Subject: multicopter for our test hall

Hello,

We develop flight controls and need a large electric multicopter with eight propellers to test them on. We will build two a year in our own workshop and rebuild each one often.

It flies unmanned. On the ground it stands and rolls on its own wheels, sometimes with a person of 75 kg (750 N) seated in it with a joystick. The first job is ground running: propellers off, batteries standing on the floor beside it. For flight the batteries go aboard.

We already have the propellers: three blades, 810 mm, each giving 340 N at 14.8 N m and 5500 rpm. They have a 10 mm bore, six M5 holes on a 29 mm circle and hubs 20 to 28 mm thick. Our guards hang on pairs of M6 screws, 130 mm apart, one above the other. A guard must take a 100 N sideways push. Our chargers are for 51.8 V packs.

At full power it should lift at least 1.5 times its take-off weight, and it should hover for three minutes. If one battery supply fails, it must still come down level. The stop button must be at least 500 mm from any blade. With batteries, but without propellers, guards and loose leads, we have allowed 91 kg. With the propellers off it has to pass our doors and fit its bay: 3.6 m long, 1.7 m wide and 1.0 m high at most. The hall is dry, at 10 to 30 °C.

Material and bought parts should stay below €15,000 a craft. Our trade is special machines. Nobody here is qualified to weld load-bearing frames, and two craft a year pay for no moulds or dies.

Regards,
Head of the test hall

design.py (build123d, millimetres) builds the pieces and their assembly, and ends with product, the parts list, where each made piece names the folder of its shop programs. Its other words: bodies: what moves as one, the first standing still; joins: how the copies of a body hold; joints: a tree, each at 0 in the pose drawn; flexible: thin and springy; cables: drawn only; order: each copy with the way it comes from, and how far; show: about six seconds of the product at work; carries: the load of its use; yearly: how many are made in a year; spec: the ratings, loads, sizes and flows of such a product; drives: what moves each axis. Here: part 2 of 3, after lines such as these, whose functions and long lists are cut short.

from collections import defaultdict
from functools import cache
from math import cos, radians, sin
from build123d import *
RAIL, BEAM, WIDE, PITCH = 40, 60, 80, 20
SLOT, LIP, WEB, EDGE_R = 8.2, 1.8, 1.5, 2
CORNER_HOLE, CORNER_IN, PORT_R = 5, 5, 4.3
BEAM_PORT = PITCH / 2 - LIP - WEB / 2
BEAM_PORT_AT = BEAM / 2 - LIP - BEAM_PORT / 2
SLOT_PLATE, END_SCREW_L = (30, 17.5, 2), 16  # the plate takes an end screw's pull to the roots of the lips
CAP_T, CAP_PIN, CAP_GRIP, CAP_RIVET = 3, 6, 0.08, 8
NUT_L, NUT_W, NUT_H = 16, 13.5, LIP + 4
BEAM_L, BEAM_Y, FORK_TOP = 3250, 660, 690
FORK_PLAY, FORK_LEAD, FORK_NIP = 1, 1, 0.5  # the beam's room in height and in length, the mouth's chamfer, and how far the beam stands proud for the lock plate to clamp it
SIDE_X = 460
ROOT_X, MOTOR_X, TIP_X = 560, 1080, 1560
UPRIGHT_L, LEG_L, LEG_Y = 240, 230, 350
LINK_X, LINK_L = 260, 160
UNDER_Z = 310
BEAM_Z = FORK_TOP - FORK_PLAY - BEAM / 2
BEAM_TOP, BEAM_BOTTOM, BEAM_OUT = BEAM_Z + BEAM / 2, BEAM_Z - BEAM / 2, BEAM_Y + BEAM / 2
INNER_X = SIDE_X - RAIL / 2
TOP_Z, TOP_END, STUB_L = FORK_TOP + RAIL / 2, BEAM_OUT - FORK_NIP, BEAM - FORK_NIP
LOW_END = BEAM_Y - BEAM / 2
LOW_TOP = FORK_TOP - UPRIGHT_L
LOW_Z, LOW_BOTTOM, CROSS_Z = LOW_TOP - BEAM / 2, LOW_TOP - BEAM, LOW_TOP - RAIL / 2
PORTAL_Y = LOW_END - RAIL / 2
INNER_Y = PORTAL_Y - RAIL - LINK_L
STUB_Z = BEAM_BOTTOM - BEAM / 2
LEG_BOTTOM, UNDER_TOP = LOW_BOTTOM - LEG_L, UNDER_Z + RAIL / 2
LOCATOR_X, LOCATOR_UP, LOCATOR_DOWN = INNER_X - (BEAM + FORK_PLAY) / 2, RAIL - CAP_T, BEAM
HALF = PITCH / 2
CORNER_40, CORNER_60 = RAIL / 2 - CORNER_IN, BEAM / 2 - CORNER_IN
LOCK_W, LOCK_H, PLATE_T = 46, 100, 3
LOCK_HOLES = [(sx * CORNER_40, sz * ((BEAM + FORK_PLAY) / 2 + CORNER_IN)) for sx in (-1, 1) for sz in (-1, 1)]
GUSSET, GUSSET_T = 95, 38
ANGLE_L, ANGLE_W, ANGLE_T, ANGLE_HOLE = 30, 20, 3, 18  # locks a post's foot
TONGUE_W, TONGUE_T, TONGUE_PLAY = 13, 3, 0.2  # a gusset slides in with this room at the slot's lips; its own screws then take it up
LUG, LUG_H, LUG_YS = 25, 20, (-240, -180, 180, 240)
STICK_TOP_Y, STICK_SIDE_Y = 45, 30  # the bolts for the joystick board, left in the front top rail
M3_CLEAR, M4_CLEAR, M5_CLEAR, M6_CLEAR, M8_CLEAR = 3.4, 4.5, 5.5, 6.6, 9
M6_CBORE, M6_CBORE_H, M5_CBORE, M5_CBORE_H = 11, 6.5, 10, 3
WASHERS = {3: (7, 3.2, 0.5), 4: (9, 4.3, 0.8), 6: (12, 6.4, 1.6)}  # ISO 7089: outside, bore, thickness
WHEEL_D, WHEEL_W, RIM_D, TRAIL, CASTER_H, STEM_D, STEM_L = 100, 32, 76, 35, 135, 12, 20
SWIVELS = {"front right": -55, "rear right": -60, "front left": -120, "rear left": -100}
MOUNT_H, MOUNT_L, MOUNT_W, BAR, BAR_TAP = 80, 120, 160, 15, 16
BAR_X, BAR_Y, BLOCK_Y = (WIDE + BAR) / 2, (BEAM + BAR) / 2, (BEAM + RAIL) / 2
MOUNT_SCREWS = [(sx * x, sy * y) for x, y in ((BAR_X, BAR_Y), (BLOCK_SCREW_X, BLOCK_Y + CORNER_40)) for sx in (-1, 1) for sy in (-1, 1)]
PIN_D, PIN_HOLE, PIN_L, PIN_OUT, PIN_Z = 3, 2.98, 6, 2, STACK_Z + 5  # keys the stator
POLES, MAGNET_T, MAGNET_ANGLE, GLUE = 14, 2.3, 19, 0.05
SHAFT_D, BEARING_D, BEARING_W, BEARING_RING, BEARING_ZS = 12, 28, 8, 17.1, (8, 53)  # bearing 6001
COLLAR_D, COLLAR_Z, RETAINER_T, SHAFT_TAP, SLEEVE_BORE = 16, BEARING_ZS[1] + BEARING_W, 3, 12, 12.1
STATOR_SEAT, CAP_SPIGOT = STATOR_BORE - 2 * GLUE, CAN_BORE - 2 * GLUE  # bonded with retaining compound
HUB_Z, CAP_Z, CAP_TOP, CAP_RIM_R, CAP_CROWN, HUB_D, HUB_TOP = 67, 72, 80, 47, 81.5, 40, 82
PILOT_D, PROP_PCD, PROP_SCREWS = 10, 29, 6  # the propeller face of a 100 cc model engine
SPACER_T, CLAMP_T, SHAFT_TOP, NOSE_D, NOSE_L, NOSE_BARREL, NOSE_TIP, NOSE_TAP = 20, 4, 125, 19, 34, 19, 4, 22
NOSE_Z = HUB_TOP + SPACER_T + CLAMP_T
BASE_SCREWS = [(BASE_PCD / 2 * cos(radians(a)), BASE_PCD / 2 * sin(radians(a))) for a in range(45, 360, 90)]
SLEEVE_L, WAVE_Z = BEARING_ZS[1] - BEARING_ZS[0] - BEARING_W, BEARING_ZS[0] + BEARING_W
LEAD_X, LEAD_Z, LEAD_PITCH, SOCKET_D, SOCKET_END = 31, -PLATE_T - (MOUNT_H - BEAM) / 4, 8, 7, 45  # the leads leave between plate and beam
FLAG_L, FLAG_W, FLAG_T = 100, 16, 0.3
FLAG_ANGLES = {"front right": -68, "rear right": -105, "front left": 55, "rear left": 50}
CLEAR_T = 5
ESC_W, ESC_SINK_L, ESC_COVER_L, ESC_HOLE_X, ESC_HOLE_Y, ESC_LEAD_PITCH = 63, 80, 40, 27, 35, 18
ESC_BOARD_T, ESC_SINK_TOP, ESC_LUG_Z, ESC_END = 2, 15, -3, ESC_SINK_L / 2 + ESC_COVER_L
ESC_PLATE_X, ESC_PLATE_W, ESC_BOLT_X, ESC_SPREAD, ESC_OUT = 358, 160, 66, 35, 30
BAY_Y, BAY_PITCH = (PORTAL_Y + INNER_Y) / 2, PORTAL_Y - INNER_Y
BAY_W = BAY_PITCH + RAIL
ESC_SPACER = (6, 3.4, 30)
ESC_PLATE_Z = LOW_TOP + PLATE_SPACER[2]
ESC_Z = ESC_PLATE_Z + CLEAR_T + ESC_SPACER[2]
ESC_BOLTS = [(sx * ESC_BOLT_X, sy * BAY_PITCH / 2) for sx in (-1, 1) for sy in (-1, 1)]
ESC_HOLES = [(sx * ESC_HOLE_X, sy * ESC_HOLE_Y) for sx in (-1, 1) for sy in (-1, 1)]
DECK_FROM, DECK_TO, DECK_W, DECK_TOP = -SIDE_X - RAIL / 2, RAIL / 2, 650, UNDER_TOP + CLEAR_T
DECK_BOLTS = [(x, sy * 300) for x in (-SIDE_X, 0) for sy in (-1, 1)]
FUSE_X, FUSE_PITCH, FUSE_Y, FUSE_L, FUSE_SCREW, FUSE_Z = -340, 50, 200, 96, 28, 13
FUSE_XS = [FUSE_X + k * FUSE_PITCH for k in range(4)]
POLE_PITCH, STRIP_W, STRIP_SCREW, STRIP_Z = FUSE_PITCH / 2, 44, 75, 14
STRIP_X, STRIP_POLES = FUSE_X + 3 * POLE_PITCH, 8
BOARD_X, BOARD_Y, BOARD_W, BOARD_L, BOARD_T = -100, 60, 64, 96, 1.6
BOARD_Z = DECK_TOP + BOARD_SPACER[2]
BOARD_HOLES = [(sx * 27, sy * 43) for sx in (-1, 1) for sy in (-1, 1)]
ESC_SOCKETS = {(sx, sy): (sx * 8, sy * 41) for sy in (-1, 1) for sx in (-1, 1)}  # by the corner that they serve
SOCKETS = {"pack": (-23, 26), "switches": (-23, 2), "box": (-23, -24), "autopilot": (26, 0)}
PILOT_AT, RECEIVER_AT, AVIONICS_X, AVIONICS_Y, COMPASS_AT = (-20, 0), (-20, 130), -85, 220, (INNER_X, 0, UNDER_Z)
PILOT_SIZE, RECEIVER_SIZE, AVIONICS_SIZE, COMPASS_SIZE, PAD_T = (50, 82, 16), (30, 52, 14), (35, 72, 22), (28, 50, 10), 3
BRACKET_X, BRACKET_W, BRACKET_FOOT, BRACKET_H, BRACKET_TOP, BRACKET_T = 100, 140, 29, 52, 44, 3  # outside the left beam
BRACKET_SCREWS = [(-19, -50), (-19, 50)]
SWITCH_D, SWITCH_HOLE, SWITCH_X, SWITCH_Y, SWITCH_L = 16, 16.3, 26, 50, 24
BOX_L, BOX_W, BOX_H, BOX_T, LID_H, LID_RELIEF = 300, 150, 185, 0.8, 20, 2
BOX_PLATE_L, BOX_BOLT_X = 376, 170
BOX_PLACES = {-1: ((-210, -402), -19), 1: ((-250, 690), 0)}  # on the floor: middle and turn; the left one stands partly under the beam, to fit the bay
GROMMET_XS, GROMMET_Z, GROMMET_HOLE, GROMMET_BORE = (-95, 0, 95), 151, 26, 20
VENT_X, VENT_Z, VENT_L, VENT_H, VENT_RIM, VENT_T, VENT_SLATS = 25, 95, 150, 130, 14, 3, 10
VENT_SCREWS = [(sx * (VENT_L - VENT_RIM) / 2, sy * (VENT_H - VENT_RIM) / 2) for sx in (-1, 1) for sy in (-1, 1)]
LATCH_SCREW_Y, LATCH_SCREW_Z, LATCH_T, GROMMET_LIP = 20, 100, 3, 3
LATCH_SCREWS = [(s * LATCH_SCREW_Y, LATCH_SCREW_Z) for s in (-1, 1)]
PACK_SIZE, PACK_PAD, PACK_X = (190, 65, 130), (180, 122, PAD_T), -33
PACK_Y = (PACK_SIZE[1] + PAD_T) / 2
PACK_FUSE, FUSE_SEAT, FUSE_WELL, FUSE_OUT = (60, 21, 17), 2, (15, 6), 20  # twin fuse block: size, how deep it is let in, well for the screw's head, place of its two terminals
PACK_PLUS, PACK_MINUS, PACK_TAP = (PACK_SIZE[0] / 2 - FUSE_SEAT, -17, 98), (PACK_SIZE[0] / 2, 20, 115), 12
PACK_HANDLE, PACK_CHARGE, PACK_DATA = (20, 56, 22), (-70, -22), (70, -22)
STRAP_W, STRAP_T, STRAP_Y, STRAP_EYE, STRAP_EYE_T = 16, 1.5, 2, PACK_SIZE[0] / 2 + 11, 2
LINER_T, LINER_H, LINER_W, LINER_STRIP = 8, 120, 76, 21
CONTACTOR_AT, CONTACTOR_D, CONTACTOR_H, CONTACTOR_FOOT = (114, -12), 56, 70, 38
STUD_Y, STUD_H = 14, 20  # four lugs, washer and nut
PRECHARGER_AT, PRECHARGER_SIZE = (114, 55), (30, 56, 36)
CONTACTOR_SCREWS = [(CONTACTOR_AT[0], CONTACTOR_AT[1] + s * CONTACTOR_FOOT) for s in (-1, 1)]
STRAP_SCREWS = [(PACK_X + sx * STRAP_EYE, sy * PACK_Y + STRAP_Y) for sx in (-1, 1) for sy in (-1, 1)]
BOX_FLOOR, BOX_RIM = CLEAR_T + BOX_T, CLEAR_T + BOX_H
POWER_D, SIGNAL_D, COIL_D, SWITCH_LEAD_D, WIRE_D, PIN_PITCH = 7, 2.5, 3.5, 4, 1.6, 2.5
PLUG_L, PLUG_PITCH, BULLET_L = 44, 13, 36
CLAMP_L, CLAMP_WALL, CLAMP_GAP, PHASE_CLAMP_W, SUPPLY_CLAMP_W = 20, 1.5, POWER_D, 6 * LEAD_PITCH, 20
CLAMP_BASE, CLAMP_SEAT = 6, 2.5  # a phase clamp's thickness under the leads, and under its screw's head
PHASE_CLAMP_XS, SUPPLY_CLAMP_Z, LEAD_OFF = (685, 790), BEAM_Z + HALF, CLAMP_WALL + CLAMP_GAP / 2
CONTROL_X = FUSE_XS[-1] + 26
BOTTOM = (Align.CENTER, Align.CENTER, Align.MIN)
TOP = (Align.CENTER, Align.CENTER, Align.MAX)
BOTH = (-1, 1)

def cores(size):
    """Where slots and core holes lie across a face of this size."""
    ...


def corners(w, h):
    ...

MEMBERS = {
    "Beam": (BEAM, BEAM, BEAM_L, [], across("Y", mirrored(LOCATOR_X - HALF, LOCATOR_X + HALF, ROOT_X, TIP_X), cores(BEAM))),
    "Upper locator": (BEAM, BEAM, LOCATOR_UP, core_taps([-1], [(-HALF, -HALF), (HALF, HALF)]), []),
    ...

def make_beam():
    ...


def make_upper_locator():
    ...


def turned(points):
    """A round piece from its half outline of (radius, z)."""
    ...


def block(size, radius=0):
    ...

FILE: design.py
def make_terminal_strip():
    with BuildPart() as part:
        Box((STRIP_POLES + 1) * POLE_PITCH - 14, STRIP_W - 4, STRIP_Z - 4, align=BOTTOM)
        with GridLocations(POLE_PITCH, 0, STRIP_POLES + 1, 1):
            Box(POLE_PITCH - 14, STRIP_W - 4, 26, align=BOTTOM)
        with Locations([(s * STRIP_SCREW, 0) for s in BOTH]):
            Cylinder(2, 8, align=BOTTOM, mode=Mode.SUBTRACT)
    return part.part


def make_terminal_bar():
    """One pole, with a screw at each end: one motor's return passes straight across it."""
    with BuildPart() as part:
        with Locations((0, 0, STRIP_Z - 4)):
            Box(14, STRIP_W, 5, align=BOTTOM)
            with GridLocations(0, 26, 1, 2):
                Cylinder(5, 10, align=BOTTOM)
    return part.part


def make_flight_controller():
    return block(PILOT_SIZE, 6)


def make_receiver():
    return block(RECEIVER_SIZE, 3)


def make_compass():
    return block(COMPASS_SIZE, 3)


def make_avionics_pack():
    return block(AVIONICS_SIZE, 3)


def make_foam_pad():
    return block((28, 50, PAD_T))


def make_avionics_pad():
    return block((AVIONICS_SIZE[0] - 5, AVIONICS_SIZE[1] - 10, PAD_T))


def lead_clamp(width, base):
    """Holds leads side by side along x; its back is z = 0. Its snap lid is drawn shut"""
    with BuildPart() as part:
        Box(CLAMP_L, width + 2 * CLAMP_WALL, base + CLAMP_GAP + CLAMP_WALL, align=BOTTOM)
        with Locations((0, 0, base)):
            Box(CLAMP_L, width, CLAMP_GAP, align=BOTTOM, mode=Mode.SUBTRACT)
    return part.part


def make_phase_clamp():
    """Screwed to one of the beam's slots; a rib in the other keeps it from turning."""
    blank = lead_clamp(PHASE_CLAMP_W, CLAMP_BASE)
    with BuildPart() as part:
        add(blank)
        with Locations((0, -HALF)):
            Box(CLAMP_L, SLOT - 0.3, LIP, align=TOP)
        with Locations((0, HALF, CLAMP_SEAT)):
            Cylinder(M6_CBORE / 2, CLAMP_L, align=BOTTOM, mode=Mode.SUBTRACT)
            Hole(M6_CLEAR / 2)
    return part.part


def make_supply_clamp():
    return lead_clamp(SUPPLY_CLAMP_W, CLAMP_WALL)


def make_power_plug():
    """The bevelled side keys it. Both halves are drawn mated, as one solid"""
    with BuildPart() as part:
        Box(2 * PLUG_PITCH, PLUG_PITCH, PLUG_L)
        chamfer(part.edges().filter_by(Axis.Z).group_by(Axis.X)[-1], 2)
    return part.part


def make_bullet():
    """Pin and socket in their sleeves are drawn mated, as one solid"""
    half = BULLET_L / 2
    return turned([(0, -half), (4, -half), (5, 4 - half), (5, half - 4), (4, half), (0, half)])


# ---------------------------------------------------------------- bought frame parts
def make_gusset():
    """A T-tongue lies in the slot of each member, whose faces are x = 0 and y = 0. The two hollow halves and the screws that clamp them are drawn as one solid"""
    g, t = GUSSET, GUSSET_T / 2
    with BuildPart() as part:
        with BuildSketch():
            Polygon((3, 0), (g, 0), (g, 8), (8, g), (0, g), (0, 3), align=None)
        extrude(amount=t, both=True)
        for s in BOTH:
            with BuildSketch(Plane.XY.offset(s * t)):
                Polygon((22, 22), (g - 32, 22), (22, g - 32), align=None)
            extrude(amount=-s * 5, mode=Mode.SUBTRACT)
            with BuildSketch(Plane.XY.offset(s * t)):
                with Locations((g - 20, 11), (30, 11), (11, 30), (11, g - 20), (12, 12)):
                    Circle(5)
                    Circle(4, mode=Mode.SUBTRACT)
                    RegularPolygon(2.2, 6)
            extrude(amount=-s * 3, mode=Mode.SUBTRACT)
        with Locations((g / 2 + 4, g / 2 + 4)):
            Box(2 * g, 4, 1, rotation=(0, 0, -45), mode=Mode.SUBTRACT)
        for leg in (Plane((20, 0, 0), x_dir=(0, 0, 1), z_dir=(1, 0, 0)), Plane((0, 20, 0), x_dir=(0, 0, -1), z_dir=(0, 1, 0))):
            with BuildSketch(leg):
                Rectangle(SLOT - TONGUE_PLAY, LIP + TONGUE_PLAY, align=(Align.CENTER, Align.MIN))
                with Locations((0, LIP + TONGUE_PLAY)):
                    Rectangle(TONGUE_W, TONGUE_T, align=(Align.CENTER, Align.MIN))
            extrude(amount=g - 25)
    return part.part


def end_cap(w, h, pins, rivet=None):
    """The push rivet is drawn as part of the cap"""
    with BuildPart() as part:
        with BuildSketch():
            RectangleRounded(w, h, EDGE_R)
        extrude(amount=CAP_T)
        with Locations(pins):
            if w == BEAM:
                Box(BEAM_PORT + CAP_GRIP, BEAM_PORT + CAP_GRIP, CAP_PIN, align=TOP)
            else:
                Cylinder((CORNER_HOLE + CAP_GRIP) / 2, CAP_PIN, align=TOP)
        if rivet:
            with BuildSketch(Plane.XY.offset(CAP_T)):
                with Locations(rivet):
                    Circle(CAP_RIVET / 2)
                    Circle(CAP_RIVET / 2 - 1, mode=Mode.SUBTRACT)
            extrude(amount=-1, mode=Mode.SUBTRACT)
    return part.part


def make_beam_cap():
    return end_cap(BEAM, BEAM, [(sx * BEAM_PORT_AT, sy * BEAM_PORT_AT) for sx in BOTH for sy in BOTH], (HALF, -HALF))


def make_post_cap():
    return end_cap(RAIL, BEAM, corners(RAIL, BEAM), (0, HALF))


def make_stub_cap():
    return end_cap(RAIL, RAIL, [(s * CORNER_40, -CORNER_40) for s in BOTH], (0, 0))


def make_half_cap():
    return end_cap(RAIL, RAIL / 2, [(s * CORNER_40, CORNER_40 - RAIL / 4) for s in BOTH])


def make_slot_nut():
    """Slides in from the member's end, along x; z = 0 is the profile's face. Its tongue runs in the slot's mouth, so it can neither turn nor pull out.
    The leaf spring that keeps it in place without its screw is not drawn"""
    with BuildPart() as part:
        with Locations((0, 0, -LIP)):
            Box(NUT_L, NUT_W, NUT_H - LIP, align=TOP)
            chamfer(part.edges().filter_by(Axis.X).group_by(Axis.Z)[0], 2)
            Box(NUT_L, SLOT - 0.3, LIP - 0.2, align=BOTTOM)
        Hole(3)
    return part.part


def make_caster_stem():
    """Upper race, hexagon and threaded stem; z = 0 is the floor."""
    h = CASTER_H
    blank = turned([(0, h - 26), (12, h - 26), (12, h - 23), (6, h - 23), (6, h - 12), (24, h - 12), (24, h - 6), (STEM_D / 2, h - 6), (STEM_D / 2, h + STEM_L), (0, h + STEM_L)])
    with BuildPart() as part:
        add(blank)
        with BuildSketch(Plane.XY.offset(h)):
            RegularPolygon(15, 6, major_radius=False)
        extrude(amount=-6)
    return part.part


def make_caster_fork():
    """Lower race, two cheeks and axle; the wheel trails along +x. The brake pedal is drawn released, as part of the fork"""
    crown, axle, inside = CASTER_H - 12, WHEEL_D / 2, WHEEL_W / 2 + 3
    with BuildPart() as part:
        with Locations((0, 0, crown)):
            Cylinder(27, 10.9, align=TOP)
            Hole(6.05)
        for s in BOTH:
            with BuildSketch(Plane.XZ.offset(s * inside)):
                Polygon((-20, crown - 8), (-8, axle + 30), (TRAIL - 10, axle - 6), (TRAIL + 11, axle), (TRAIL + 8, axle + 45), (20, crown - 8), align=None)
                with Locations((TRAIL, axle)):
                    Circle(12)
            extrude(amount=s * 2.5)
            with BuildSketch(Plane.XZ.offset(s * inside)):
                with Locations((TRAIL, axle)):
                    RegularPolygon(7.5, 6)
            extrude(amount=s * 8)
        with Locations((TRAIL, 0, axle)):
            Cylinder(4, 2 * inside, rotation=(90, 0, 0))
        with BuildSketch(Plane.XZ):
            Polygon((22, crown - 8), (58, crown - 14), (86, crown - 32), (87, crown - 29), (59, crown - 11), (22, crown - 5), align=None)
        extrude(amount=inside - 3, both=True)
        with Locations((72, 0, crown - 20)):
            Box(12, 12, 20, mode=Mode.SUBTRACT)
    return part.part


def make_caster_wheel():
    r, w, hub = RIM_D / 2, WHEEL_W / 2, WHEEL_W / 2 + 2.8
    return turned([(4.05, -hub), (10, -hub), (12, -4), (r - 6, -4), (r - 4, -w), (r, -w), (r, w), (r - 4, w), (r - 6, 4), (12, 4), (10, hub), (4.05, hub)])


def make_caster_tyre():
    with BuildPart() as part:
        Cylinder(WHEEL_D / 2, WHEEL_W)
        fillet(part.edges().filter_by(GeomType.CIRCLE), 7)
        Hole(RIM_D / 2)
    return part.part


# ---------------------------------------------------------------- fasteners
CAP_HEADS = {3: (5.5, 2.5), 4: (7, 3), 5: (8.5, 4), 6: (10, 5)}  # ISO 4762: head, key
BUTTON_HEADS = {3: (5.7, 1.65, 2), 5: (9.5, 2.75, 3), 6: (10.5, 3.3, 4), 8: (14, 4.4, 5)}  # ISO 7380: head, height, key
LOCK_NUTS = {3: (5.5, 2.4, 4), 5: (8, 4.7, 6.2)}  # ISO 10511: flats, hexagon, height


def socketed(outline, top, key, depth):
    blank = turned(outline)
    with BuildPart() as part:
        add(blank)
        with BuildSketch(Plane.XY.offset(top)):
            RegularPolygon(key / 2, 6, major_radius=False)
        extrude(amount=-depth, mode=Mode.SUBTRACT)
    return part.part


def cap_screw(d, length):
    head, key = CAP_HEADS[d]
    return socketed([(0, -length), (d / 2, -length), (d / 2, 0), (head / 2, 0), (head / 2, d), (0, d)], d, key, 0.55 * d)


def button_screw(d, length):
    head, height, key = BUTTON_HEADS[d]
    return socketed([(0, -length), (d / 2, -length), (d / 2, 0), (head / 2, 0), (head / 2, 0.3 * height), (0.25 * head, height), (0, height)], height, key, 0.6 * height)


def make_end_screw():
    """The plate lies along x and bears on z = 0. The screw turns in it; both are drawn as one solid"""
    screw = button_screw(8, END_SCREW_L)
    with BuildPart() as part:
        Box(*SLOT_PLATE, align=BOTTOM)
        with Locations((0, 0, SLOT_PLATE[2])):
            add(screw)
    return part.part


def nut(d, flats, height):
    with BuildPart() as part:
        with BuildSketch():
            RegularPolygon(flats / 2, 6, major_radius=False)
            Circle(d / 2, mode=Mode.SUBTRACT)
        extrude(amount=height)
    return part.part


def lock_nut(d):
    flats, hexagon, height = LOCK_NUTS[d]
    blank = nut(d, flats, hexagon)
    with BuildPart() as part:
        add(blank)
        Cylinder(0.45 * flats, height, align=BOTTOM)
        Hole(d / 2)
    return part.part


# ---------------------------------------------------------------- where everything goes, and in what order
X, Y, Z = Vector(1, 0, 0), Vector(0, 1, 0), Vector(0, 0, 1)
HERE = Location()
SIDES = {-1: HERE, 1: Rot(0, 0, 180)}  # the left side is the right one turned round
CORNER_NAMES = {(1, -1): "front right", (-1, -1): "rear right", (1, 1): "front left", (-1, 1): "rear left"}
places, joins, bodies, joints, drives, cables = defaultdict(list), [], {"frame": []}, [], [], []


def at(point, z=Z, x=None):
    z = Vector(z)
    return Location(Plane(Vector(point), x_dir=x or (Y if abs(z.X) > 0.9 else X), z_dir=z))


def point_in(frame, point):
    return (frame * Pos(Vector(point))).position


def way_in(frame, way):
    return point_in(frame, way) - frame.position


def numbers(vector):
    return [round(v, 3) for v in vector]


def put(piece, place):
    places[piece].append(place)
    return f"{piece}-{len(places[piece])}"


def step(copies, way=None, travel=30, frame=HERE):
    copies = [copies] if isinstance(copies, str) else list(copies)
    return {"put": copies, "from": numbers(way_in(frame, way)), "travel": travel} if way else {"put": copies}


def group(name, steps, way, travel, frame=HERE):
    """Built aside, then brought in as one."""
    return [{"group": name, "steps": steps}, step("@" + name, way, travel, frame)]


def lay(name, place, slot):
    """A member with an end screw in each tapped core. The plates stand one lip off its ends and slide along the slot; a key then tightens the screws through the access holes."""
    length, taps = MEMBERS[name][2:4]
    copy = put(name, place)
    steps = [step(copy)]
    for end in BOTH:
        spots = [point_in(place, (x, y, end * (length / 2 + LIP))) for x, y, e, d, _ in taps if e == end and d == 8]
        if spots:
            steps.append(step([put("End screw", at(spot, way_in(place, end * Z), slot)) for spot in spots], end * Z, 25, place))
    return copy, steps


def gusset(frame, corner, first, second):
    return put("Gusset", frame * at(corner, first.cross(second), first))


def slot_nuts(frame, points, face, way, travel):
    """Slid in from the end of the member that lies that way."""
    return step([put("Slot nut", frame * at(p, face, way)) for p in points], way, travel, frame)


def washers(size, frame, points, face):
    """The step that lays them, if there is a size, and the points on top of them."""
    if not size:
        return [], points
    return [step([put(f"Washer M{size}", frame * at(p, face)) for p in points], face, 10, frame)], [Vector(p) + face * WASHERS[size][2] for p in points]


def bolts(piece, frame, points, face, washer=None, travel=50):
    """Screws or nuts. Every thread without a lock nut gets thread locker, of a grade that spares polycarbonate."""
    steps, seats = washers(washer, frame, points, face)
    return steps + [step([put(piece, frame * at(p, face)) for p in seats], face, travel, frame)]


def press_cap(piece, place, copy):
    cap = put(piece, place)
    joins.append([cap, copy, "press"])
    return step(cap, Z, 12, place)


def hinge(name, on, copies, point, axis):
    bodies[name] = copies
    joints.append({"name": name, "type": "hinge", "on": on, "moves": name, "at": numbers(point), "axis": numbers(axis)})


def undercarriage():
    """Four legs on casters, tied by the deck rails."""
    legs, top_screws = [], []
    for (sx, sy), corner in CORNER_NAMES.items():
        stand = Pos(sx * SIDE_X, sy * LEG_Y, 0)
        leg, screw = lay("Leg", stand * Pos(0, 0, LEG_BOTTOM + LEG_L / 2), Y)[1]
        top_screws.append(screw)
        swivel = stand * Rot(0, 0, SWIVELS[corner])
        axle = swivel * at((TRAIL, 0, WHEEL_D / 2), Y)
        stem, fork, wheel = put("Caster stem", stand), put("Caster fork", swivel), [put("Caster wheel", axle), put("Caster tyre", axle)]
        hinge(f"{corner} swivel", "frame", [fork], stand.position, Z)
        hinge(f"{corner} wheel", f"{corner} swivel", wheel, axle.position, way_in(axle, Z))
        steps = [leg, step(put("Foot", stand * Pos(0, 0, CASTER_H)), -Z, 15),
                 *bolts("Screw M6x35", stand, [(x, y, CASTER_H + M6_CBORE_H) for x, y in corners(RAIL, RAIL)], -Z), step([stem, fork, *wheel], -Z, 50)]
        legs.append((corner, sx, sy, steps))
    under = UNDER_Z - RAIL / 2

    def deck_rail(x, slot):
        rail, *screws = lay("Deck rail", at((x, 0, UNDER_Z), Y), slot)[1]
        spots = [(x, y, UNDER_TOP) for bolt_x, y in DECK_BOLTS if bolt_x == x]
        return [rail] + ([slot_nuts(HERE, spots, Z, Y, 2 * LEG_Y)] if spots else []) + screws

    order = deck_rail(0, X)
    for sy in BOTH:
        steps = lay("Deck cross member", at((0, sy * LEG_Y, UNDER_Z), X), Z)[1]
        steps += [step(gusset(HERE, (sx * INNER_X, sy * LEG_Y, under), -sx * X, -Z), sx * X, GUSSET + 10) for sx in BOTH]
        order += group(f"deck cross member {sy}", steps, X, SIDE_X + 20)
    for corner, sx, sy, steps in legs:
        order += group(f"{corner} leg", steps, -Z, LEG_L)
    for sx in BOTH:
        steps = deck_rail(sx * SIDE_X, Z)
        steps += [step(gusset(HERE, (sx * SIDE_X, sy * (LEG_Y - RAIL / 2), under), -sy * Y, -Z), sy * Y, GUSSET + 10) for sy in BOTH]
        order += group(f"deck rail {sx}", steps, Z, LEG_L)
    return order + top_screws


def box_frame():
    """Lower rails, ladders, top rails, and a portal with two forks on each side."""
    order, rails = [], {}
    for sx in BOTH:
        rails["low", sx] = put("Lower rail", at((sx * SIDE_X, 0, LOW_Z), -Y))
        order.append(step(rails["low", sx], Y, LOW_END + LEG_Y + RAIL))
        order += group(f"middle upright {sx}", lay("Middle upright", Pos(sx * SIDE_X, 0, LOW_TOP + UPRIGHT_L / 2), Y)[1], Y, LOW_END + RAIL)
        spots = [Vector(sx * SIDE_X, y, LOW_TOP) for y in LUG_YS]
        order += [slot_nuts(HERE, [p for p in spots if p.Y * s > 0], Z, s * Y, LOW_END) for s in BOTH]
        order += [step([put("Seat lug", Pos(p)) for p in spots], Z, 10), *bolts("Screw M6x20", HERE, [p + Z * (LUG_H - M6_CBORE_H) for p in spots], Z)]
        rails["top", sx] = put("Top rail", at((sx * SIDE_X, 0, TOP_Z), -Y))
        order.append(step(rails["top", sx], Y, TOP_END + RAIL))
    for face, y in ((Z, STICK_TOP_Y), (X, STICK_SIDE_Y)):
        spots = [Vector(SIDE_X, s * y, TOP_Z) + face * RAIL / 2 for s in BOTH]
        order += [slot_nuts(HERE, spots, face, Y, TOP_END + 2 * y), *bolts("Screw M6x14", HERE, spots, face, washer=6)]
    stubs = {}
    for sy, side in SIDES.items():
        inner, *screws = lay("Lower cross member", side * at((0, -INNER_Y, CROSS_Z), X), Y)[1]
        ladder = [inner]
        for sx in BOTH:
            ladder += group(f"link {sx} {sy}", lay("Link", side * at((sx * LINK_X, -BAY_Y, CROSS_Z), Y), X)[1], sx * X, INNER_X - LINK_X + RAIL, side)
        outer, outer_steps = lay("Lower cross member", side * at((0, -PORTAL_Y, CROSS_Z), X), Y)
        spots = [(sx * x, -y, LOW_TOP) for sx in BOTH for x in (BOX_BOLT_X, ESC_PLATE_X - ESC_BOLT_X, ESC_PLATE_X + ESC_BOLT_X) for y in (PORTAL_Y, INNER_Y)]
        ladder += [step(outer, X, INNER_X + LINK_X + RAIL, side), slot_nuts(side, spots, Z, X, 2 * SIDE_X), *screws, *outer_steps[1:]]
        order += group(f"ladder {sy}", ladder, -Y, BAY_W + 10, side) + controllers(sy)
        portal = lay("Top cross member", side * at((0, -PORTAL_Y, TOP_Z), X), Y)[1]
        for sx in BOTH:
            portal += [step(gusset(side, (sx * INNER_X, RAIL / 2 - PORTAL_Y, TOP_Z), -sx * X, Y), sx * X, GUSSET + 10, side),
                       step(gusset(side, (sx * INNER_X, -PORTAL_Y, FORK_TOP), -sx * X, -Z), sx * X, GUSSET + 10, side)]
            first, *screws = lay("Corner upright", side * Pos(sx * SIDE_X, -PORTAL_Y, LOW_TOP + UPRIGHT_L / 2), Y)[1]
            upright = [first, step(gusset(side, (sx * SIDE_X, RAIL / 2 - PORTAL_Y, FORK_TOP), Y, -Z), Z, GUSSET + 10, side)]
            stubs[sx, sy], steps = lay("Stub", side * at((sx * SIDE_X, -LOW_END - STUB_L / 2, STUB_Z), -Y), Z)
            upright += group(f"stub {sx} {sy}", steps, Z, 2 * BEAM + 10) + screws
            portal += group(f"corner upright {sx} {sy}", upright, -Z, GUSSET + 20)
        order += group(f"portal {sy}", portal, -Y, GUSSET + RAIL + BEAM + 20, side)
    return order, rails, stubs


def switches():
    """Stop button and key face outward from the middle of the left beam, midway between the rotor pairs. Gives the bracket's nuts, and the rest."""
    bracket = bracket_place()
    steps = [step(put("Switch bracket", bracket))]
    for s, piece in zip(BOTH, ("Key switch", "Stop button")):
        steps += [step(put(piece, bracket * Pos(SWITCH_X, s * SWITCH_Y, BRACKET_H)), Z, 30, bracket),
                  step(put("Switch nut", bracket * at((SWITCH_X, s * SWITCH_Y, BRACKET_H - BRACKET_T), -Z)), -Z, 25, bracket)]
    screws = bolts("Screw M6x12", bracket, [(x, y, BRACKET_T) for x, y in BRACKET_SCREWS], Z, washer=6)
    return slot_nuts(bracket, [(x, y, 0) for x, y in BRACKET_SCREWS], Z, -Y, BEAM_L / 2), group("switches", steps, Y, 10) + screws


def bracket_place():
    return at((BRACKET_X, BEAM_OUT, BEAM_Z + HALF + BRACKET_SCREWS[0][0]), Y, -Z)


def lock_post(corner):
    """The angle at a post's foot. It slides along the beam with its post, the beam's nut already on its screw."""
    return [slot_nuts(corner, [(0, ANGLE_HOLE, 0)], X, -Y, 30), step(put("Post angle", corner), X, 20, corner),
            *bolts("Button screw M6x10", corner, [(ANGLE_T, ANGLE_HOLE, 0)], X), *bolts("Button screw M6x10", corner, [(ANGLE_HOLE, ANGLE_T, 0)], Y),
            step(put("Slot nut", corner * at((ANGLE_HOLE, 0, 0), Y, X)), -Y, 10, corner)]


def beam(sy, rails, stubs):
    """A beam with its locators, posts, lead clamps and mount bars. It goes into its two forks with play, and the lock plates clamp it against the uprights."""
    side = SIDES[sy]
    copy = put("Beam", side * at((0, -BEAM_Y, BEAM_Z), X))
    steps, caps, locks = [step(copy)], [], []
    if sy > 0:
        nuts, locks = switches()
        steps.append(nuts)
    for sx in BOTH:
        clamps = [side * at((sx * x, -BEAM_Y, BEAM_BOTTOM), -Z) for x in PHASE_CLAMP_XS]
        for name, x, z in (("Upper locator", LOCATOR_X, 1), ("Lower locator", LOCATOR_X, -1), ("Upper post", ROOT_X, 1), ("Lower post", ROOT_X, -1), ("Upper post", TIP_X, 1), ("Lower post", TIP_X, -1)):
            length = MEMBERS[name][2]
            piece, built = lay(name, side * Pos(sx * x, -BEAM_Y, BEAM_Z + z * (BEAM + length) / 2), X)
            if x == TIP_X and z < 0:
                steps += [slot_nuts(clamp, [(0, HALF, 0)], Z, sx * X, BEAM_L / 2 - ROOT_X) for clamp in clamps]
                built.append(step(gusset(side, (sx * (TIP_X - RAIL / 2), -BEAM_Y - HALF, BEAM_BOTTOM), -sx * X, -Z), Z, GUSSET + 10))
            elif x > LOCATOR_X:
                built += lock_post(side * at((sx * (x - RAIL / 2), z * HALF - BEAM_Y, BEAM_Z + z * BEAM / 2), sx * z * Y, -sx * X))
            steps += group(piece.lower(), built, sx * X, BEAM_L / 2 - x + GUSSET + RAIL, side)
            if z > 0 and (x, sy) != (ROOT_X, -1):  # the right-hand root posts have no caps
                caps.append(press_cap("Beam cap" if x == LOCATOR_X else "Post cap", side * Pos(sx * x, -BEAM_Y, BEAM_TOP + length), piece))
        for clamp in clamps:
            steps += [step(put("Phase clamp", clamp), Z, 15, clamp), *bolts("Button screw M6x10", clamp, [(0, HALF, CLAMP_SEAT)], Z)]
        caps.append(press_cap("Beam cap", side * at((sx * BEAM_L / 2, -BEAM_Y, BEAM_Z), sx * X), copy))
        mount = side * Pos(sx * MOTOR_X, -BEAM_Y, BEAM_Z)
        for s in BOTH:
            spots = [(k * BAR_X, s * BEAM / 2, z) for k in BOTH for z in cores(BEAM)]
            steps.append(slot_nuts(mount, spots, s * Y, sx * X, BEAM_L / 2 - MOTOR_X + WIDE))
            steps.append(step([put("Mount bar", mount * at((k * BAR_X, s * BAR_Y, 0), Z, s * X)) for k in BOTH], s * Y, 20, mount))
            steps += bolts("Screw M6x16", mount, [Vector(p) + s * Y * (BAR - M6_CBORE_H) for p in spots], s * Y)
        fork = side * at((sx * SIDE_X, -BEAM_OUT, BEAM_Z + FORK_PLAY / 2), -Y)
        locks += [step(put("Lock plate", fork), Z, 20, fork), *bolts("Screw M6x20", fork, [(x, y, PLATE_T) for x, y in LOCK_HOLES], Z, washer=6),
                  press_cap("Half cap", side * at((sx * SIDE_X, -TOP_END, TOP_Z + RAIL / 4), -Y), rails["top", -sy * sx]),
                  press_cap("Stub cap", side * at((sx * SIDE_X, -TOP_END, STUB_Z - HALF), -Y), stubs[sx, sy]),
                  press_cap("Post cap", side * at((sx * SIDE_X, -LOW_END, LOW_Z), -Y), rails["low", -sy * sx])]
    tapes = [put("Supply clamp", at((x, sy * BEAM_OUT, SUPPLY_CLAMP_Z), sy * Y, Z)) for x in (*FUSE_XS, CONTROL_X)]
    joins.extend([clamp, copy, "glue"] for clamp in tapes)
    return group(f"beam {sy}", steps + caps, -Y, BEAM + 20, side) + locks + [step(tapes, sy * Y, 15)]


def motor(name, seat, turn, flag):
    """One outrunner, built up on its base and screwed to its plate; seat lies on the plate's outer face. The bell is balanced before it goes in, and inner rings are pressed by their own faces."""
    base, core, winding = put("Motor base", seat), put("Stator core", seat), put("Winding", seat)
    pin = put("Stator pin", seat * at((STATOR_SEAT / 2 + PIN_OUT - PIN_L, 0, PIN_Z), X))
    clip, wave = put("Circlip", seat * Pos(0, 0, COLLAR_Z)), put("Wave washer", seat * Pos(0, 0, WAVE_Z))
    spin = seat * Rot(0, 0, turn)
    sleeve = put("Bearing sleeve", seat * Pos(0, 0, WAVE_Z))
    outer = [put("Outer ring", seat * Pos(0, 0, z)) for z in BEARING_ZS]
    inner = [put("Inner ring", seat * Pos(0, 0, z)) for z in BEARING_ZS]
    can, comb, cap, shaft = put("Can", spin), put("Magnet comb", spin), put("Rotor cap", spin), put("Shaft", spin)
    magnets = [put("Magnet", spin * Rot(0, 0, 360 * k / POLES)) for k in range(POLES)]
    under = spin * at((0, 0, BEARING_ZS[0] - RETAINER_T), -Z)
    retainer, lock = put("Retainer", spin * Pos(0, 0, BEARING_ZS[0] - RETAINER_T)), put("Screw M5x12", under)
    spacer, washer, nose = (put(piece, spin * Pos(0, 0, z)) for piece, z in (("Hub spacer", HUB_TOP), ("Clamp washer", HUB_TOP + SPACER_T), ("Nose nut", NOSE_Z)))
    screws = [put("Screw M5x40", spin * Rot(0, 0, 360 * k / PROP_SCREWS) * Pos(PROP_PCD / 2, 0, NOSE_Z)) for k in range(PROP_SCREWS)]
    tape = [put("Flag", spin * Pos(0, 0, NOSE_Z - FLAG_W))] if flag else []
    joins.extend([[pin, base, "press"], [core, base, "glue"], [cap, can, "glue"], [shaft, cap, "press"], [outer[1], base, "glue"], [clip, base, "snap"], *([ring, shaft, "press"] for ring in inner),
                  *([piece, can, "glue"] for piece in (comb, *magnets)), *([strip, spacer, "glue"] for strip in tape)])
    hinge(name, "frame", [can, comb, cap, shaft, *magnets, *inner, sleeve, retainer, lock, spacer, washer, nose, *screws, *tape], seat.position, Z)
    # A shear of 20 kPa rated and 33 peak in the air gap. 120 rpm per volt at 51.8 V gives 0.08 N m an ampere: 112 A rated, 186 A peak, 5500 rpm under load
    drives.append({"joint": name, "by": [core, can], "rated": 8.9, "peak": 14.8, "speed": 33000})
    bell = [step(can), step(cap, Z, 15, seat), step(shaft, -Z, 115, seat), step(comb, -Z, 65, seat), step(magnets, -Z, 55, seat)]
    steps = [step(base), step(pin, X, 10, seat), step([outer[1], inner[1]], Z, 15, seat), step(clip, Z, 5, seat), step([core, winding], Z, 80, seat), *group(f"{name} bell", bell, Z, 70, seat),
             step(sleeve, -Z, 55, seat), step(wave, -Z, 25, seat), step([outer[0], inner[0]], -Z, 25, seat), step(retainer, -Z, 15, seat), step(lock, -Z, 25, seat),
             step(spacer, Z, 45, seat), step(washer, Z, 25, seat), step(screws, Z, 45, seat), step(nose, Z, 22, seat), *(step(strip, Z, 60, seat) for strip in tape),
             step(put("Motor plate", seat * Pos(0, 0, -PLATE_T)), -Z, 15, seat), *bolts("Screw M6x14", seat, [(x, y, -PLATE_T) for x, y in BASE_SCREWS], -Z)]
    return group(f"{name} motor", steps, Z, 30, seat)


def motor_seat(sx, sy, sz):
    """The leads leave along its x, toward the frame."""
    return at((sx * MOTOR_X, sy * BEAM_Y, BEAM_Z + sz * (MOUNT_H / 2 + PLATE_T)), sz * Z, -sx * X)


def motor_pairs():
    order = []
    for (sx, sy), corner in CORNER_NAMES.items():
        for sz, level in ((-1, "lower"), (1, "upper")):
            seat = motor_seat(sx, sy, sz)
            order += motor(f"{corner} {level}", seat, FLAG_ANGLES[corner] + (180 if sx > 0 else 0), flag=sz > 0)
            if sz < 0:
                order += [step(put("Mount block", at((sx * MOTOR_X, sy * BEAM_Y + s * BLOCK_Y, BEAM_Z), Z, s * X)), s * Y, 30) for s in BOTH]
            order += bolts("Screw M6x16", seat, [(x, y, 0) for x, y in MOUNT_SCREWS], Z)
    return order


def controllers(sy):
    """Two plates with two speed controllers each, and between them the bolts that hold a battery box in flight."""
    side, order = SIDES[sy], []
    for sx in BOTH:
        bay = side * Pos(sx * ESC_PLATE_X, -BAY_Y, 0)
        steps = [step(put("Controller plate", bay * Pos(0, 0, ESC_PLATE_Z)))]
        for s in BOTH:
            esc = bay * Pos(s * ESC_SPREAD, -ESC_OUT, ESC_Z)
            steps += [step([put("Controller spacer", esc * Pos(x, y, -ESC_SPACER[2])) for x, y in ESC_HOLES], Z, 10),
                      step([put(piece, esc) for piece in ("Controller board", "Controller heat sink", "Controller cover")], Z, 20),
                      *bolts("Screw M3x45", esc, [(x, y, ESC_PLATE_Z - ESC_Z) for x, y in ESC_HOLES], -Z, washer=3)]
        order.append(step([put("Plate spacer", bay * Pos(x, y, LOW_TOP)) for x, y in ESC_BOLTS], Z, 10))
        order += group(f"controllers {sx} {sy}", steps, Z, 25) + bolts("Screw M6x35", bay, [(x, y, ESC_PLATE_Z + CLEAR_T) for x, y in ESC_BOLTS], Z, washer=6)
    spots = [(s * BOX_BOLT_X, -y, LOW_TOP) for s in BOTH for y in (PORTAL_Y, INNER_Y)]
    return order + bolts("Screw M6x14", side, spots, Z, washer=6)


def stick(piece, pad, place, onto):
    """A unit on its self-adhesive pad."""
    tape, unit = put(pad, place), put(piece, place * Pos(0, 0, PAD_T))
    joins.extend([[tape, onto, "glue"], [unit, tape, "glue"]])
    return [step(tape, Z, 10, place), step(unit, Z, 20, place)]


def deck():
    """Fuses, terminal strip, autopilot and radio on the clear deck, with an interface board and an avionics pack for each bus. The compass sits on the front deck rail, away from the power leads."""
    sheet = put("Deck", Pos(0, 0, UNDER_TOP))
    steps, top = [step(sheet)], Pos(0, 0, DECK_TOP)
    for x, y in [(x, sy * FUSE_Y) for sy in BOTH for x in FUSE_XS]:
        steps.append(step([put(piece, top * Pos(x, y)) for piece in ("Fuse holder", "Fuse")], Z, 10))
    poles = [put("Terminal bar", top * Pos(x + s * POLE_PITCH / 2, 0)) for x in FUSE_XS for s in BOTH]
    steps.append(step([put("Terminal strip", top * Pos(STRIP_X, 0)), *poles], Z, 10))
    spots = [(x, sy * FUSE_Y + s * FUSE_SCREW) for sy in BOTH for x in FUSE_XS for s in BOTH] + [(STRIP_X + s * STRIP_SCREW, 0) for s in BOTH]
    steps += bolts("Screw M4x12", HERE, [(x, y, UNDER_TOP) for x, y in spots], -Z, washer=4)
    for sy in BOTH:
        board = Pos(BOARD_X, sy * BOARD_Y, 0)
        steps += [step([put("Board spacer", board * Pos(x, y, DECK_TOP)) for x, y in BOARD_HOLES], Z, 10), step(put("Interface board", board * Pos(0, 0, BOARD_Z)), Z, 10),
                  *bolts("Screw M3x20", board, [(x, y, BOARD_Z + BOARD_T) for x, y in BOARD_HOLES], Z),
                  *bolts("Nut M3", board, [(x, y, UNDER_TOP) for x, y in BOARD_HOLES], -Z, washer=3, travel=10),
                  *stick("Avionics pack", "Avionics pad", top * Pos(AVIONICS_X, sy * AVIONICS_Y), sheet)]
    for piece, spot in (("Flight controller", PILOT_AT), ("Receiver", RECEIVER_AT)):
        steps += stick(piece, "Foam pad", top * Pos(spot), sheet)
    front_rail = f"Deck rail-{len(places['Deck rail'])}"
    return (group("deck", steps, Z, 450) + bolts("Screw M6x14", HERE, [(x, y, DECK_TOP) for x, y in DECK_BOLTS], Z, washer=6)
            + stick("Compass", "Foam pad", at(COMPASS_AT, -X, Z), front_rail))


def box_place(sy):
    middle, turn = BOX_PLACES[sy]
    return Pos(middle) * Rot(0, 0, turn)


def pack_place(sy, s):
    return box_place(sy) * Pos(PACK_X, s * PACK_Y, BOX_FLOOR + PAD_T)

def battery_box(sy):
    """A steel box with two fused packs, strapped down between foam liners, and the contactor with its precharger. It stands loose on the floor, on its leads. The seams are TIG welded, then it is painted."""
    box = box_place(sy)
    base, shell = put("Box plate", box), put("Box shell", box * Pos(0, 0, CLEAR_T))
    sides = [put("Vent side", box * at((0, BOX_T - BOX_W / 2, CLEAR_T), -Y)), put("Lead side", box * at((0, BOX_W / 2, CLEAR_T), -Y))]
    lid, handle = put("Lid", box * at((0, 0, BOX_RIM + BOX_T), -Z)), put("Handle", box * Pos(0, 0, BOX_RIM + BOX_T))
    joins.extend([*([wall, shell, "weld"] for wall in sides), [handle, lid, "weld"]])
    grommets = [put("Grommet", box * at((x, BOX_W / 2 - BOX_T, GROMMET_Z), Y)) for x in GROMMET_XS]
    vent, ends = box * at((VENT_X, -BOX_W / 2, VENT_Z), -Y), [box * at((s * BOX_L / 2, 0, 0), s * X, s * Y) for s in BOTH]
    steps = [step(shell)]
    for end in ends:
        steps += bolts("Weld nut", end, [(x, y, -BOX_T) for x, y in LATCH_SCREWS], -Z, travel=8)
        joins.extend([copy, shell, "weld"] for copy in steps[-1]["put"])
    steps += [step(sides[0], -Y, 10, box), step(sides[1], Y, 10, box), step(grommets, Y, 15, box), step(put("Vent", vent), Z, 10, vent),
              *bolts("Button screw M3x8", vent, [(x, y, VENT_T) for x, y in VENT_SCREWS], Z), *bolts("Nut M3", vent, [(x, y, -BOX_T) for x, y in VENT_SCREWS], -Z, travel=8)]
    steps += [step(base, -Z, 10), step(put("Contactor", box * Pos(*CONTACTOR_AT, BOX_FLOOR)), Z, BOX_H),
              *bolts("Button screw M5x16", box, [(x, y, M5_CBORE_H) for x, y in CONTACTOR_SCREWS], -Z),
              *bolts("Nut M5", box, [(x, y, BOX_FLOOR + 4) for x, y in CONTACTOR_SCREWS], Z, travel=15),
              *stick("Precharger", "Foam pad", box * Pos(*PRECHARGER_AT, BOX_FLOOR) * Rot(0, 0, 90), shell)]
    pad = put("Pack pad", box * Pos(PACK_X, 0, BOX_FLOOR))
    liners = [put("Pack liner", box * at((PACK_X, y, BOX_FLOOR + PAD_T), -Y)) for y in (BOX_T + LINER_T - BOX_W / 2, BOX_W / 2 - BOX_T)]
    joins.extend([[pad, shell, "glue"], *([liner, wall, "glue"] for liner, wall in zip(liners, sides))])
    steps += [step(pad, Z, BOX_H), *(step(liner, -s * Y, 20, box) for s, liner in zip(BOTH, liners))]
    for s in BOTH:
        place = pack_place(sy, s)
        terminal = place * at(PACK_PLUS, X, Z)
        built = [step(put("Pack", place)), step(put("Pack fuse", terminal), Z, 10, terminal), *bolts("Button screw M8x20", terminal, [(0, 0, PACK_FUSE[2] - FUSE_WELL[1])], Z)]
        if s < 0:
            divider = put("Pack pad", place * at((0, PACK_SIZE[1] / 2, PACK_SIZE[2] / 2), Y))
            joins.append([divider, built[0]["put"][0], "glue"])
            built.append(step(divider, Y, 10, place))
        steps += group(f"pack {sy} {s}", built, Z, BOX_H)
    steps += [{**step([put("Pack strap", pack_place(sy, s) * Pos(0, STRAP_Y, -PAD_T)) for s in BOTH]), "in_place": "threaded"},
              *bolts("Button screw M5x12", box, [(x, y, M5_CBORE_H) for x, y in STRAP_SCREWS], -Z),
              *bolts("Nut M5", box, [(x, y, BOX_FLOOR + STRAP_EYE_T) for x, y in STRAP_SCREWS], Z, travel=15)]
    ties = [put("Cable tie", box * at((x, BOX_W / 2 - BOX_T - GROMMET_LIP, GROMMET_Z), -Y)) for x in GROMMET_XS]
    steps += [{**step(ties), "in_place": "tied"}, *group(f"lid {sy}", [step(lid), step(handle, Z, 10)], Z, 30)]
    for end in ends:
        steps += [step(put("Latch", end), Z, 15, end), *bolts("Button screw M3x8", end, [(x, y, LATCH_T) for x, y in LATCH_SCREWS], Z)]
    return group(f"battery box {sy}", steps, sy * Y, 400)


# ---------------------------------------------------------------- leads
RED, BLACK, SIGNAL = "#c8202a rubber", "black rubber", "#d9822b plastic"


def way_point(point, heading=None, frame=HERE):
    return point_in(frame, point), way_in(frame, heading).normalized() if heading else None


def cable(d, finish, *points):
    """A lead through these points; where none is given, it heads from the point before to the point after."""
    through = []
    for k, (point, heading) in enumerate(points):
        heading = heading or ((point - points[k - 1][0]).normalized() + (points[k + 1][0] - point).normalized()).normalized()
        through.append(["frame", [round(v, 1) for v in point], numbers(heading)])
    cables.append({"d": d, "finish": finish, "through": through})


def phase_leads():
    """Black to the upper motor and red to the lower: through a bullet plug, round the root post and along under the beam. The spare length hangs in loops, and is tied up before propellers go on.
    The controllers are all set alike. Plugged straight, a rotor turns anticlockwise from above; for the four clockwise ones, two of the controller's tails cross before the plugs"""
    plugs = []
    for sx, sy in CORNER_NAMES:
        def on_arm(x, out, z, heading=None):
            return way_point((sx * x, sy * (BEAM_Y + out), z), heading and (sx * heading[0], sy * heading[1], heading[2]))

        def loop(x, width, low, swing):
            return [on_arm(x, 50, 480, (0, 0, -1)), on_arm(x - swing, 60, low + 70, (0, 0, -1)), on_arm(x - swing + width / 2, 60, low, (1, 0, 0)), on_arm(x - swing + width, 60, low + 110)]

        for sz, finish in ((1, BLACK), (-1, RED)):
            lugs = (-1, 0, 1) if sx * sy * sz > 0 else (0, -1, 1)
            for k, lug, colour in zip((-1, 0, 1), lugs, ("Green", "Yellow", "Blue")):
                x, lug_x = (ESC_PLATE_X + sz * ESC_SPREAD + n * ESC_LEAD_PITCH for n in (k, lug))
                middle, down = Vector(sx * x, sy * BEAM_OUT, LOW_TOP - 8), Vector(0, 3 * sy, -4).normalized()
                plugs.append(step(put(f"{colour} bullet", at(middle, down)), down, 40))
                cable(POWER_D, BLACK, on_arm(lug_x, ESC_OUT + ESC_SINK_L / 2 + BAY_Y - BEAM_Y, ESC_Z + ESC_LUG_Z, (0, 1, 0)),
                      on_arm((x + lug_x) / 2, -25, ESC_Z - 12 + (k - lug) * LEAD_PITCH / 2), way_point(middle - down * BULLET_L / 2, down))
                lane, under = k * LEAD_PITCH + (12 if sz > 0 else -12), BEAM_BOTTOM - CLAMP_BASE - CLAMP_GAP / 2
                way = [way_point(middle + down * BULLET_L / 2, down), on_arm(x + 45, 55, 385 + 7 * sz + 4 * k)]
                if (sz, k) == (-1, 1):
                    way += [on_arm(ROOT_X - 10, 50, 350), on_arm(ROOT_X - 5, 55, 280, (0, 0, -1)), on_arm(ROOT_X + 25, 55, 250, (1, 0, 0)), on_arm(ROOT_X + 55, 50, 280, (0, 0, 1))]
                else:
                    way.append(on_arm(ROOT_X, lane + 10, 385 + 7 * sz, (1, -0.2, 0)))
                way += [on_arm(ROOT_X + 55, lane, 500, (0, 0, 1)), *(on_arm(PHASE_CLAMP_XS[0] + s * CLAMP_L / 2, lane, under, (1, 0, 0)) for s in BOTH)]
                if sz > 0:
                    if k < 1:
                        way += [on_arm(MOTOR_X - 260 + 12 * k, lane, under, (1, 0, 0))] + (loop(MOTOR_X - 205, 45, 90, 25) if k == 0 else [])
                    else:
                        way.append(on_arm(MOTOR_X - 300, 50, under - 25, (1, 0.2, 0)))
                    way += [on_arm(MOTOR_X - 175 + 8 * k, 44, BEAM_Z - 20, (0.1, 0, 1)), on_arm(MOTOR_X - 140 + 6 * k, 28 + 4 * k, BEAM_TOP + 14)]
                else:
                    way.append(on_arm(MOTOR_X - 230, lane, under, (1, 0, 0)))
                    if k == 1:
                        way += loop(MOTOR_X - 175, 150, 100, 0) + [on_arm(MOTOR_X - 135, 40, 540, (0, -0.2, 1))]
                level = BEAM_Z + sz * (MOUNT_H / 2 + PLATE_T + LEAD_Z)
                cable(POWER_D, finish, *way, *(on_arm(MOTOR_X - x, k * LEAD_PITCH, level, (1, 0, 0)) for x in (MOUNT_L / 2 + 15, SOCKET_END)))
    return plugs


def plug(middle, heading, beside_):
    """A mated power plug, and the ends of its plus and minus leads before and behind it."""
    middle = Vector(middle)
    copy = put("Power plug", at(middle, heading, beside_))
    ends = {(end, pole): way_point(middle + heading * end * PLUG_L / 2 + beside_ * pole * PLUG_PITCH / 2, heading) for end in BOTH for pole in BOTH}
    return step(copy, Z if heading.Z == 0 else heading, 50), ends


def over_the_beam(x, sy):
    """From the deck up over the top cross member, and down through a clamp outside the beam."""
    return [way_point((x, sy * 390, 600)), way_point((x, sy * (PORTAL_Y - 25), TOP_Z + 27), (0, sy, 0.25)), way_point((x, sy * (LOW_END + 5), TOP_Z + 25), (0, sy, -0.3)),
            *(way_point((x, sy * (BEAM_OUT + LEAD_OFF), SUPPLY_CLAMP_Z - s * CLAMP_L / 2), -Z) for s in BOTH), way_point((x, sy * (BEAM_OUT + 35), 480), (0, sy, -12))]


def into_the_box(sy, lane, spot):
    """From under the plugs to a grommet; lane keeps the leads apart, spot is the place in the grommet."""
    box, (x, z) = box_place(sy), spot
    height, wide = 120 + 7 * lane, BOX_W / 2 + 45 + 2 * lane
    if sy < 0:
        way = [way_point((-190 - 4 * lane, -170, 50 + 6 * lane), None, box), way_point((-BOX_L / 2 - 20, -40, height), Y, box), way_point((-BOX_L / 2 - 20, 50, height), Y, box),
               way_point((-BOX_L / 2 + 20, wide, height), X, box)]
        if x > -50:
            way.append(way_point((x - 35, wide, height), X, box))
    else:
        way = [way_point((x, wide + 10, z - 45), Z, box)]
    return way + [way_point((x, BOX_W / 2 + 8, z), -Y, box), way_point((x, BOX_W / 2 - 8, z), -Y, box)]


def board_socket(bus, spot, shift=0):
    return way_point((BOARD_X + spot[0], bus * BOARD_Y + spot[1] + shift, BOARD_Z + BOARD_T), Z)


def stud(s):
    """The contactor's terminals: -1 toward the packs, 1 toward the motors."""
    return Vector(*CONTACTOR_AT, BOX_FLOOR + CONTACTOR_H + STUD_H) + Y * s * STUD_Y


def controller_leads(bus, sx, sy):
    """From a fuse and a pole of the strip through a plug to the speed controller of that bus at that corner, and its signal lead. Gives the plug's step and the fuse's x.
    On every controller, plus is the supply lug next to the signal lug; the minus lead crosses over the plus lead on its way up"""
    esc_x = sx * (ESC_PLATE_X - bus * ESC_SPREAD)
    k = sorted(a * ESC_PLATE_X + b * ESC_SPREAD for a in BOTH for b in BOTH).index(esc_x)
    x, lugs = FUSE_XS[k], Vector(esc_x, sy * (BAY_Y + ESC_OUT - ESC_END), ESC_Z + ESC_LUG_Z)
    if sx < 0:
        mated, near = plug(lugs - sy * Y * 70, sy * Y, sy * X)
    else:
        mated, near = plug((esc_x - 190, sy * (LEG_Y + 160 - 70 * k), LOW_TOP + 25), X, -Y)
    for pole, finish in ((1, RED), (-1, BLACK)):
        aside = sy * pole * PLUG_PITCH / 2
        if pole > 0:
            start = [way_point((x, sy * (FUSE_Y + FUSE_L / 2), DECK_TOP + FUSE_Z), sy * Y)]
        else:
            start = [way_point((x + sy * off, sy * y, DECK_TOP + STRIP_Z), sy * Y) for off, y in ((POLE_PITCH / 2, STRIP_W / 2), (POLE_PITCH, FUSE_Y - FUSE_L / 2), (POLE_PITCH, FUSE_Y + FUSE_L / 2))]
        cable(POWER_D, finish, *start, way_point((x + aside + (-20 if sx < 0 else 50), sy * 310, DECK_TOP + 75 + 4 * k - 1.5 * pole * POWER_D)), near[-1, pole])
        cable(POWER_D, finish, near[1, pole], way_point(lugs + X * aside, sy * Y))
    run = [way_point((-150 + 4 * k, sy * 290, DECK_TOP + 45))] + ([way_point((100, sy * (LEG_Y - 30 - 4 * k), LOW_TOP - 10))] if sx > 0 else [])
    pin = lugs + X * sy * ESC_LEAD_PITCH
    cable(SIGNAL_D, SIGNAL, board_socket(bus, ESC_SOCKETS[sx, sy]), way_point((-135 + 4 * k, sy * 135, DECK_TOP + 55)), *run,
          way_point(pin - sy * Y * 170 - Z * 25), way_point(pin - sy * Y * 100, sy * Y), way_point(pin, sy * Y))
    return mated, x


def supply_leads(bus):
    """One bus, from the box on that side to one motor of every pair: the right box feeds the upper motors and the left box the lower ones. Each pack feeds two opposite corners."""
    box, plugs = box_place(bus), []
    for j, (sx, sy) in enumerate(((-1, bus), (-1, -bus), (1, -bus), (1, bus))):
        second, fuse_x = controller_leads(bus, sx, sy)
        x, grommet, row = FUSE_XS[j], GROMMET_XS[(j + 1) // 2], (0, -1, 1, 0)[j]
        hang = Vector(x, bus * (BEAM_OUT + 40), 150) if bus < 0 else Vector(x, BOX_PLACES[bus][0][1] + 210, 150)
        first, hanging = plug(hang, -Z, -X)
        plugs += [first, second]
        for pole, finish in ((1, RED), (-1, BLACK)):
            aside, lift = -pole * LEAD_PITCH / 2, DECK_TOP + 70 + 8 * j
            if pole > 0:
                end = Vector(fuse_x, sy * (FUSE_Y - FUSE_L / 2), DECK_TOP + FUSE_Z)
            else:
                end = Vector(fuse_x + sy * POLE_PITCH / 2, -sy * STRIP_W / 2, DECK_TOP + STRIP_Z)
            inward = [way_point(end, -sy * Y)]
            if sy == bus:
                inward.append(way_point(end - sy * Y * 35 + Z * 35, Z))
            inward.append(way_point(((x + fuse_x) / 2 + aside, bus * (170 if sy == bus else 110), lift + 25)))
            cable(POWER_D, finish, *inward, *over_the_beam(x + aside, bus), hanging[-1, pole])
            spot, height = (grommet - POWER_D / 2 * pole, GROMMET_Z + POWER_D / 2 * row), GROMMET_Z + 22 + POWER_D / 2 * pole
            inside = [way_point((spot[0] + 35, 25 - 14 * j, height), X, box)] if j < 3 else []
            if pole > 0:
                s = sx * sy
                terminal = Vector(PACK_X, s * PACK_Y, BOX_FLOOR + PAD_T) + Vector(PACK_PLUS) + Vector(PACK_FUSE[2], 0, sx * FUSE_OUT)
                approach = (Vector(30, 5 * s * (1 - sx), 28), -Z) if j < 3 else (Vector(22, 12, 8), (-0.5, -1, -0.7))
                inside += [way_point(terminal + approach[0], approach[1], box), way_point(terminal, -X, box)]
            else:
                inside.append(way_point(stud(1) + Vector(POWER_D * (j % 2 - 0.5), POWER_D * (j // 2 - 0.5), 0), -Z, box))
            cable(POWER_D, finish, hanging[1, pole], way_point((x + aside, hang.Y - bus * 35, 60 + 5 * j)), *into_the_box(bus, 2 * j + (pole < 0), spot), *inside)
    for s in BOTH:
        for k in BOTH:
            cable(POWER_D, BLACK, way_point(Vector(PACK_MINUS) + Z * (5 + 5 * k), X, pack_place(bus, s)), way_point(stud(-1) + Vector(k, s, 0) * POWER_D / 2, -Z, box))
    control_leads(bus, hang.Y)
    return plugs


def control_leads(bus, hang_y):
    """Board to box: the coil lead to the precharger, and the data lead from pack to pack. The precharger lies across the contactor and drives its coil."""
    box, top = box_place(bus), Vector(*PRECHARGER_AT, BOX_FLOOR + PAD_T + PRECHARGER_SIZE[2])
    data = [Vector(PACK_X, s * PACK_Y, BOX_FLOOR + PAD_T + PACK_SIZE[2] + 4) + Vector(PACK_DATA) for s in BOTH]
    for s, inside in ((1, [way_point(top + X * 18 - Y * 8, -Z, box)]), (-1, [way_point(data[1] + X * 8, -X, box)])):
        x = CONTROL_X + s * COIL_D
        cable(COIL_D, BLACK, board_socket(bus, SOCKETS["box"], s * PIN_PITCH), way_point((x + 15, bus * 130, DECK_TOP + 90)), *over_the_beam(x, bus), way_point((x, hang_y, 150), -Z),
              way_point((x, hang_y - bus * 35, 80)), *into_the_box(bus, 8.5 + s / 2, (GROMMET_XS[2], GROMMET_Z + 5.5 * s)), *inside)
    cable(COIL_D, BLACK, way_point(data[1] - Y * 5, -Y, box), way_point(data[0] + Y * 5, -Y, box))
    cable(COIL_D, BLACK, way_point(top + X * 24, Z, box), way_point(top + Vector(24, -38, 60), -Y, box), way_point((CONTACTOR_AT[0] + 22, CONTACTOR_AT[1], BOX_FLOOR + CONTACTOR_H), -Z, box))
    for s in BOTH:
        cable(WIRE_D, BLACK, way_point(top + X * 4 * s, Z, box), way_point(stud(s) + X * 24 + Y * 10 + Z * 10, None, box), way_point(stud(s) + X * 10 - Z * 4, -X, box))


def deck_leads():
    """Each board to its avionics pack, to the autopilot and to its own poles of key switch and stop button; the autopilot to radio and compass.
    Red and black go to pins 1 and 2 of the pack's socket, and to pins 7 and 6 of the autopilot's."""
    level, pilot_top, bracket = DECK_TOP + PAD_T + 8, DECK_TOP + PAD_T + PILOT_SIZE[2], bracket_place()
    for bus in BOTH:
        for finish, shift in ((RED, PIN_PITCH), (BLACK, -PIN_PITCH)):
            cable(WIRE_D, finish, board_socket(bus, SOCKETS["pack"], shift), way_point((BOARD_X - 10 - shift, bus * 125, DECK_TOP + 48)),
                  way_point((AVIONICS_X - shift, bus * (AVIONICS_Y - AVIONICS_SIZE[1] / 2), level), bus * Y))
        for d, finish, shift in ((WIRE_D, RED, 2 * PIN_PITCH), (WIRE_D, BLACK, PIN_PITCH), (SIGNAL_D, SIGNAL, -2 * PIN_PITCH)):
            cable(d, finish, board_socket(bus, SOCKETS["autopilot"], shift), way_point((BOARD_X + 46, bus * 42 + shift, pilot_top + 28), (1, -bus, 0)), way_point((PILOT_AT[0] - 12, bus * 24 + shift, pilot_top), -Z))
        key, stop = (Vector(SWITCH_X + 3 * bus, s * SWITCH_Y, BRACKET_H - SWITCH_L) for s in BOTH)
        x = LINK_X - 35 + 3 * bus
        cable(SWITCH_LEAD_D, BLACK, board_socket(bus, SOCKETS["switches"]), way_point((BOARD_X + 10, 140 + 4 * bus, DECK_TOP + 70)), way_point((x - 70, LEG_Y - 50, LOW_TOP - 5)),
              way_point((x, INNER_Y, LOW_TOP + 4), Y), way_point((x, PORTAL_Y - 40, BEAM_BOTTOM - 70)), way_point(key + Vector(12, -10, -70), Z, bracket), way_point(key - Y * 2, Z, bracket))
        cable(COIL_D, BLACK, way_point(key + Y * 3, -Z, bracket), way_point((key.X, 0, 8), Y, bracket), way_point(stop, Z, bracket))
    for d, finish, shift in ((WIRE_D, RED, PIN_PITCH), (WIRE_D, BLACK, 0), (SIGNAL_D, SIGNAL, -2 * PIN_PITCH)):
        cable(d, finish, way_point((PILOT_AT[0] + shift, PILOT_SIZE[1] / 2, level), Y), way_point((RECEIVER_AT[0] + shift, RECEIVER_AT[1] - RECEIVER_SIZE[1] / 2, level), Y))
    x, y = INNER_X - PAD_T - COMPASS_SIZE[2] / 2, LEG_Y - RAIL / 2 - SIGNAL_D
    cable(SIGNAL_D, SIGNAL, way_point((PILOT_AT[0], -PILOT_SIZE[1] / 2, level), -Y), way_point((RAIL, 40 - y, DECK_TOP + 4), -Y), way_point((2 * RAIL, -y, UNDER_Z), X), way_point((x - 40, -y, UNDER_Z), X),
          way_point((x, 40 - y, UNDER_Z), Y), way_point((x, -COMPASS_SIZE[1] / 2, UNDER_Z), Y))


order = undercarriage() + deck()
framing, rails, stubs = box_frame()
order = order + framing + beam(-1, rails, stubs) + beam(1, rails, stubs) + motor_pairs()
order += battery_box(-1) + battery_box(1) + phase_leads() + supply_leads(-1) + supply_leads(1)
deck_leads()

if __name__ == "__main__":
    def copies(piece, shape):
        return [place * shape for place in places[piece]]

    assembly = Compound(children=[
        *copies("Beam", make_beam()),  # Beam
        *copies("Upper locator", make_upper_locator()),  # Upper locator
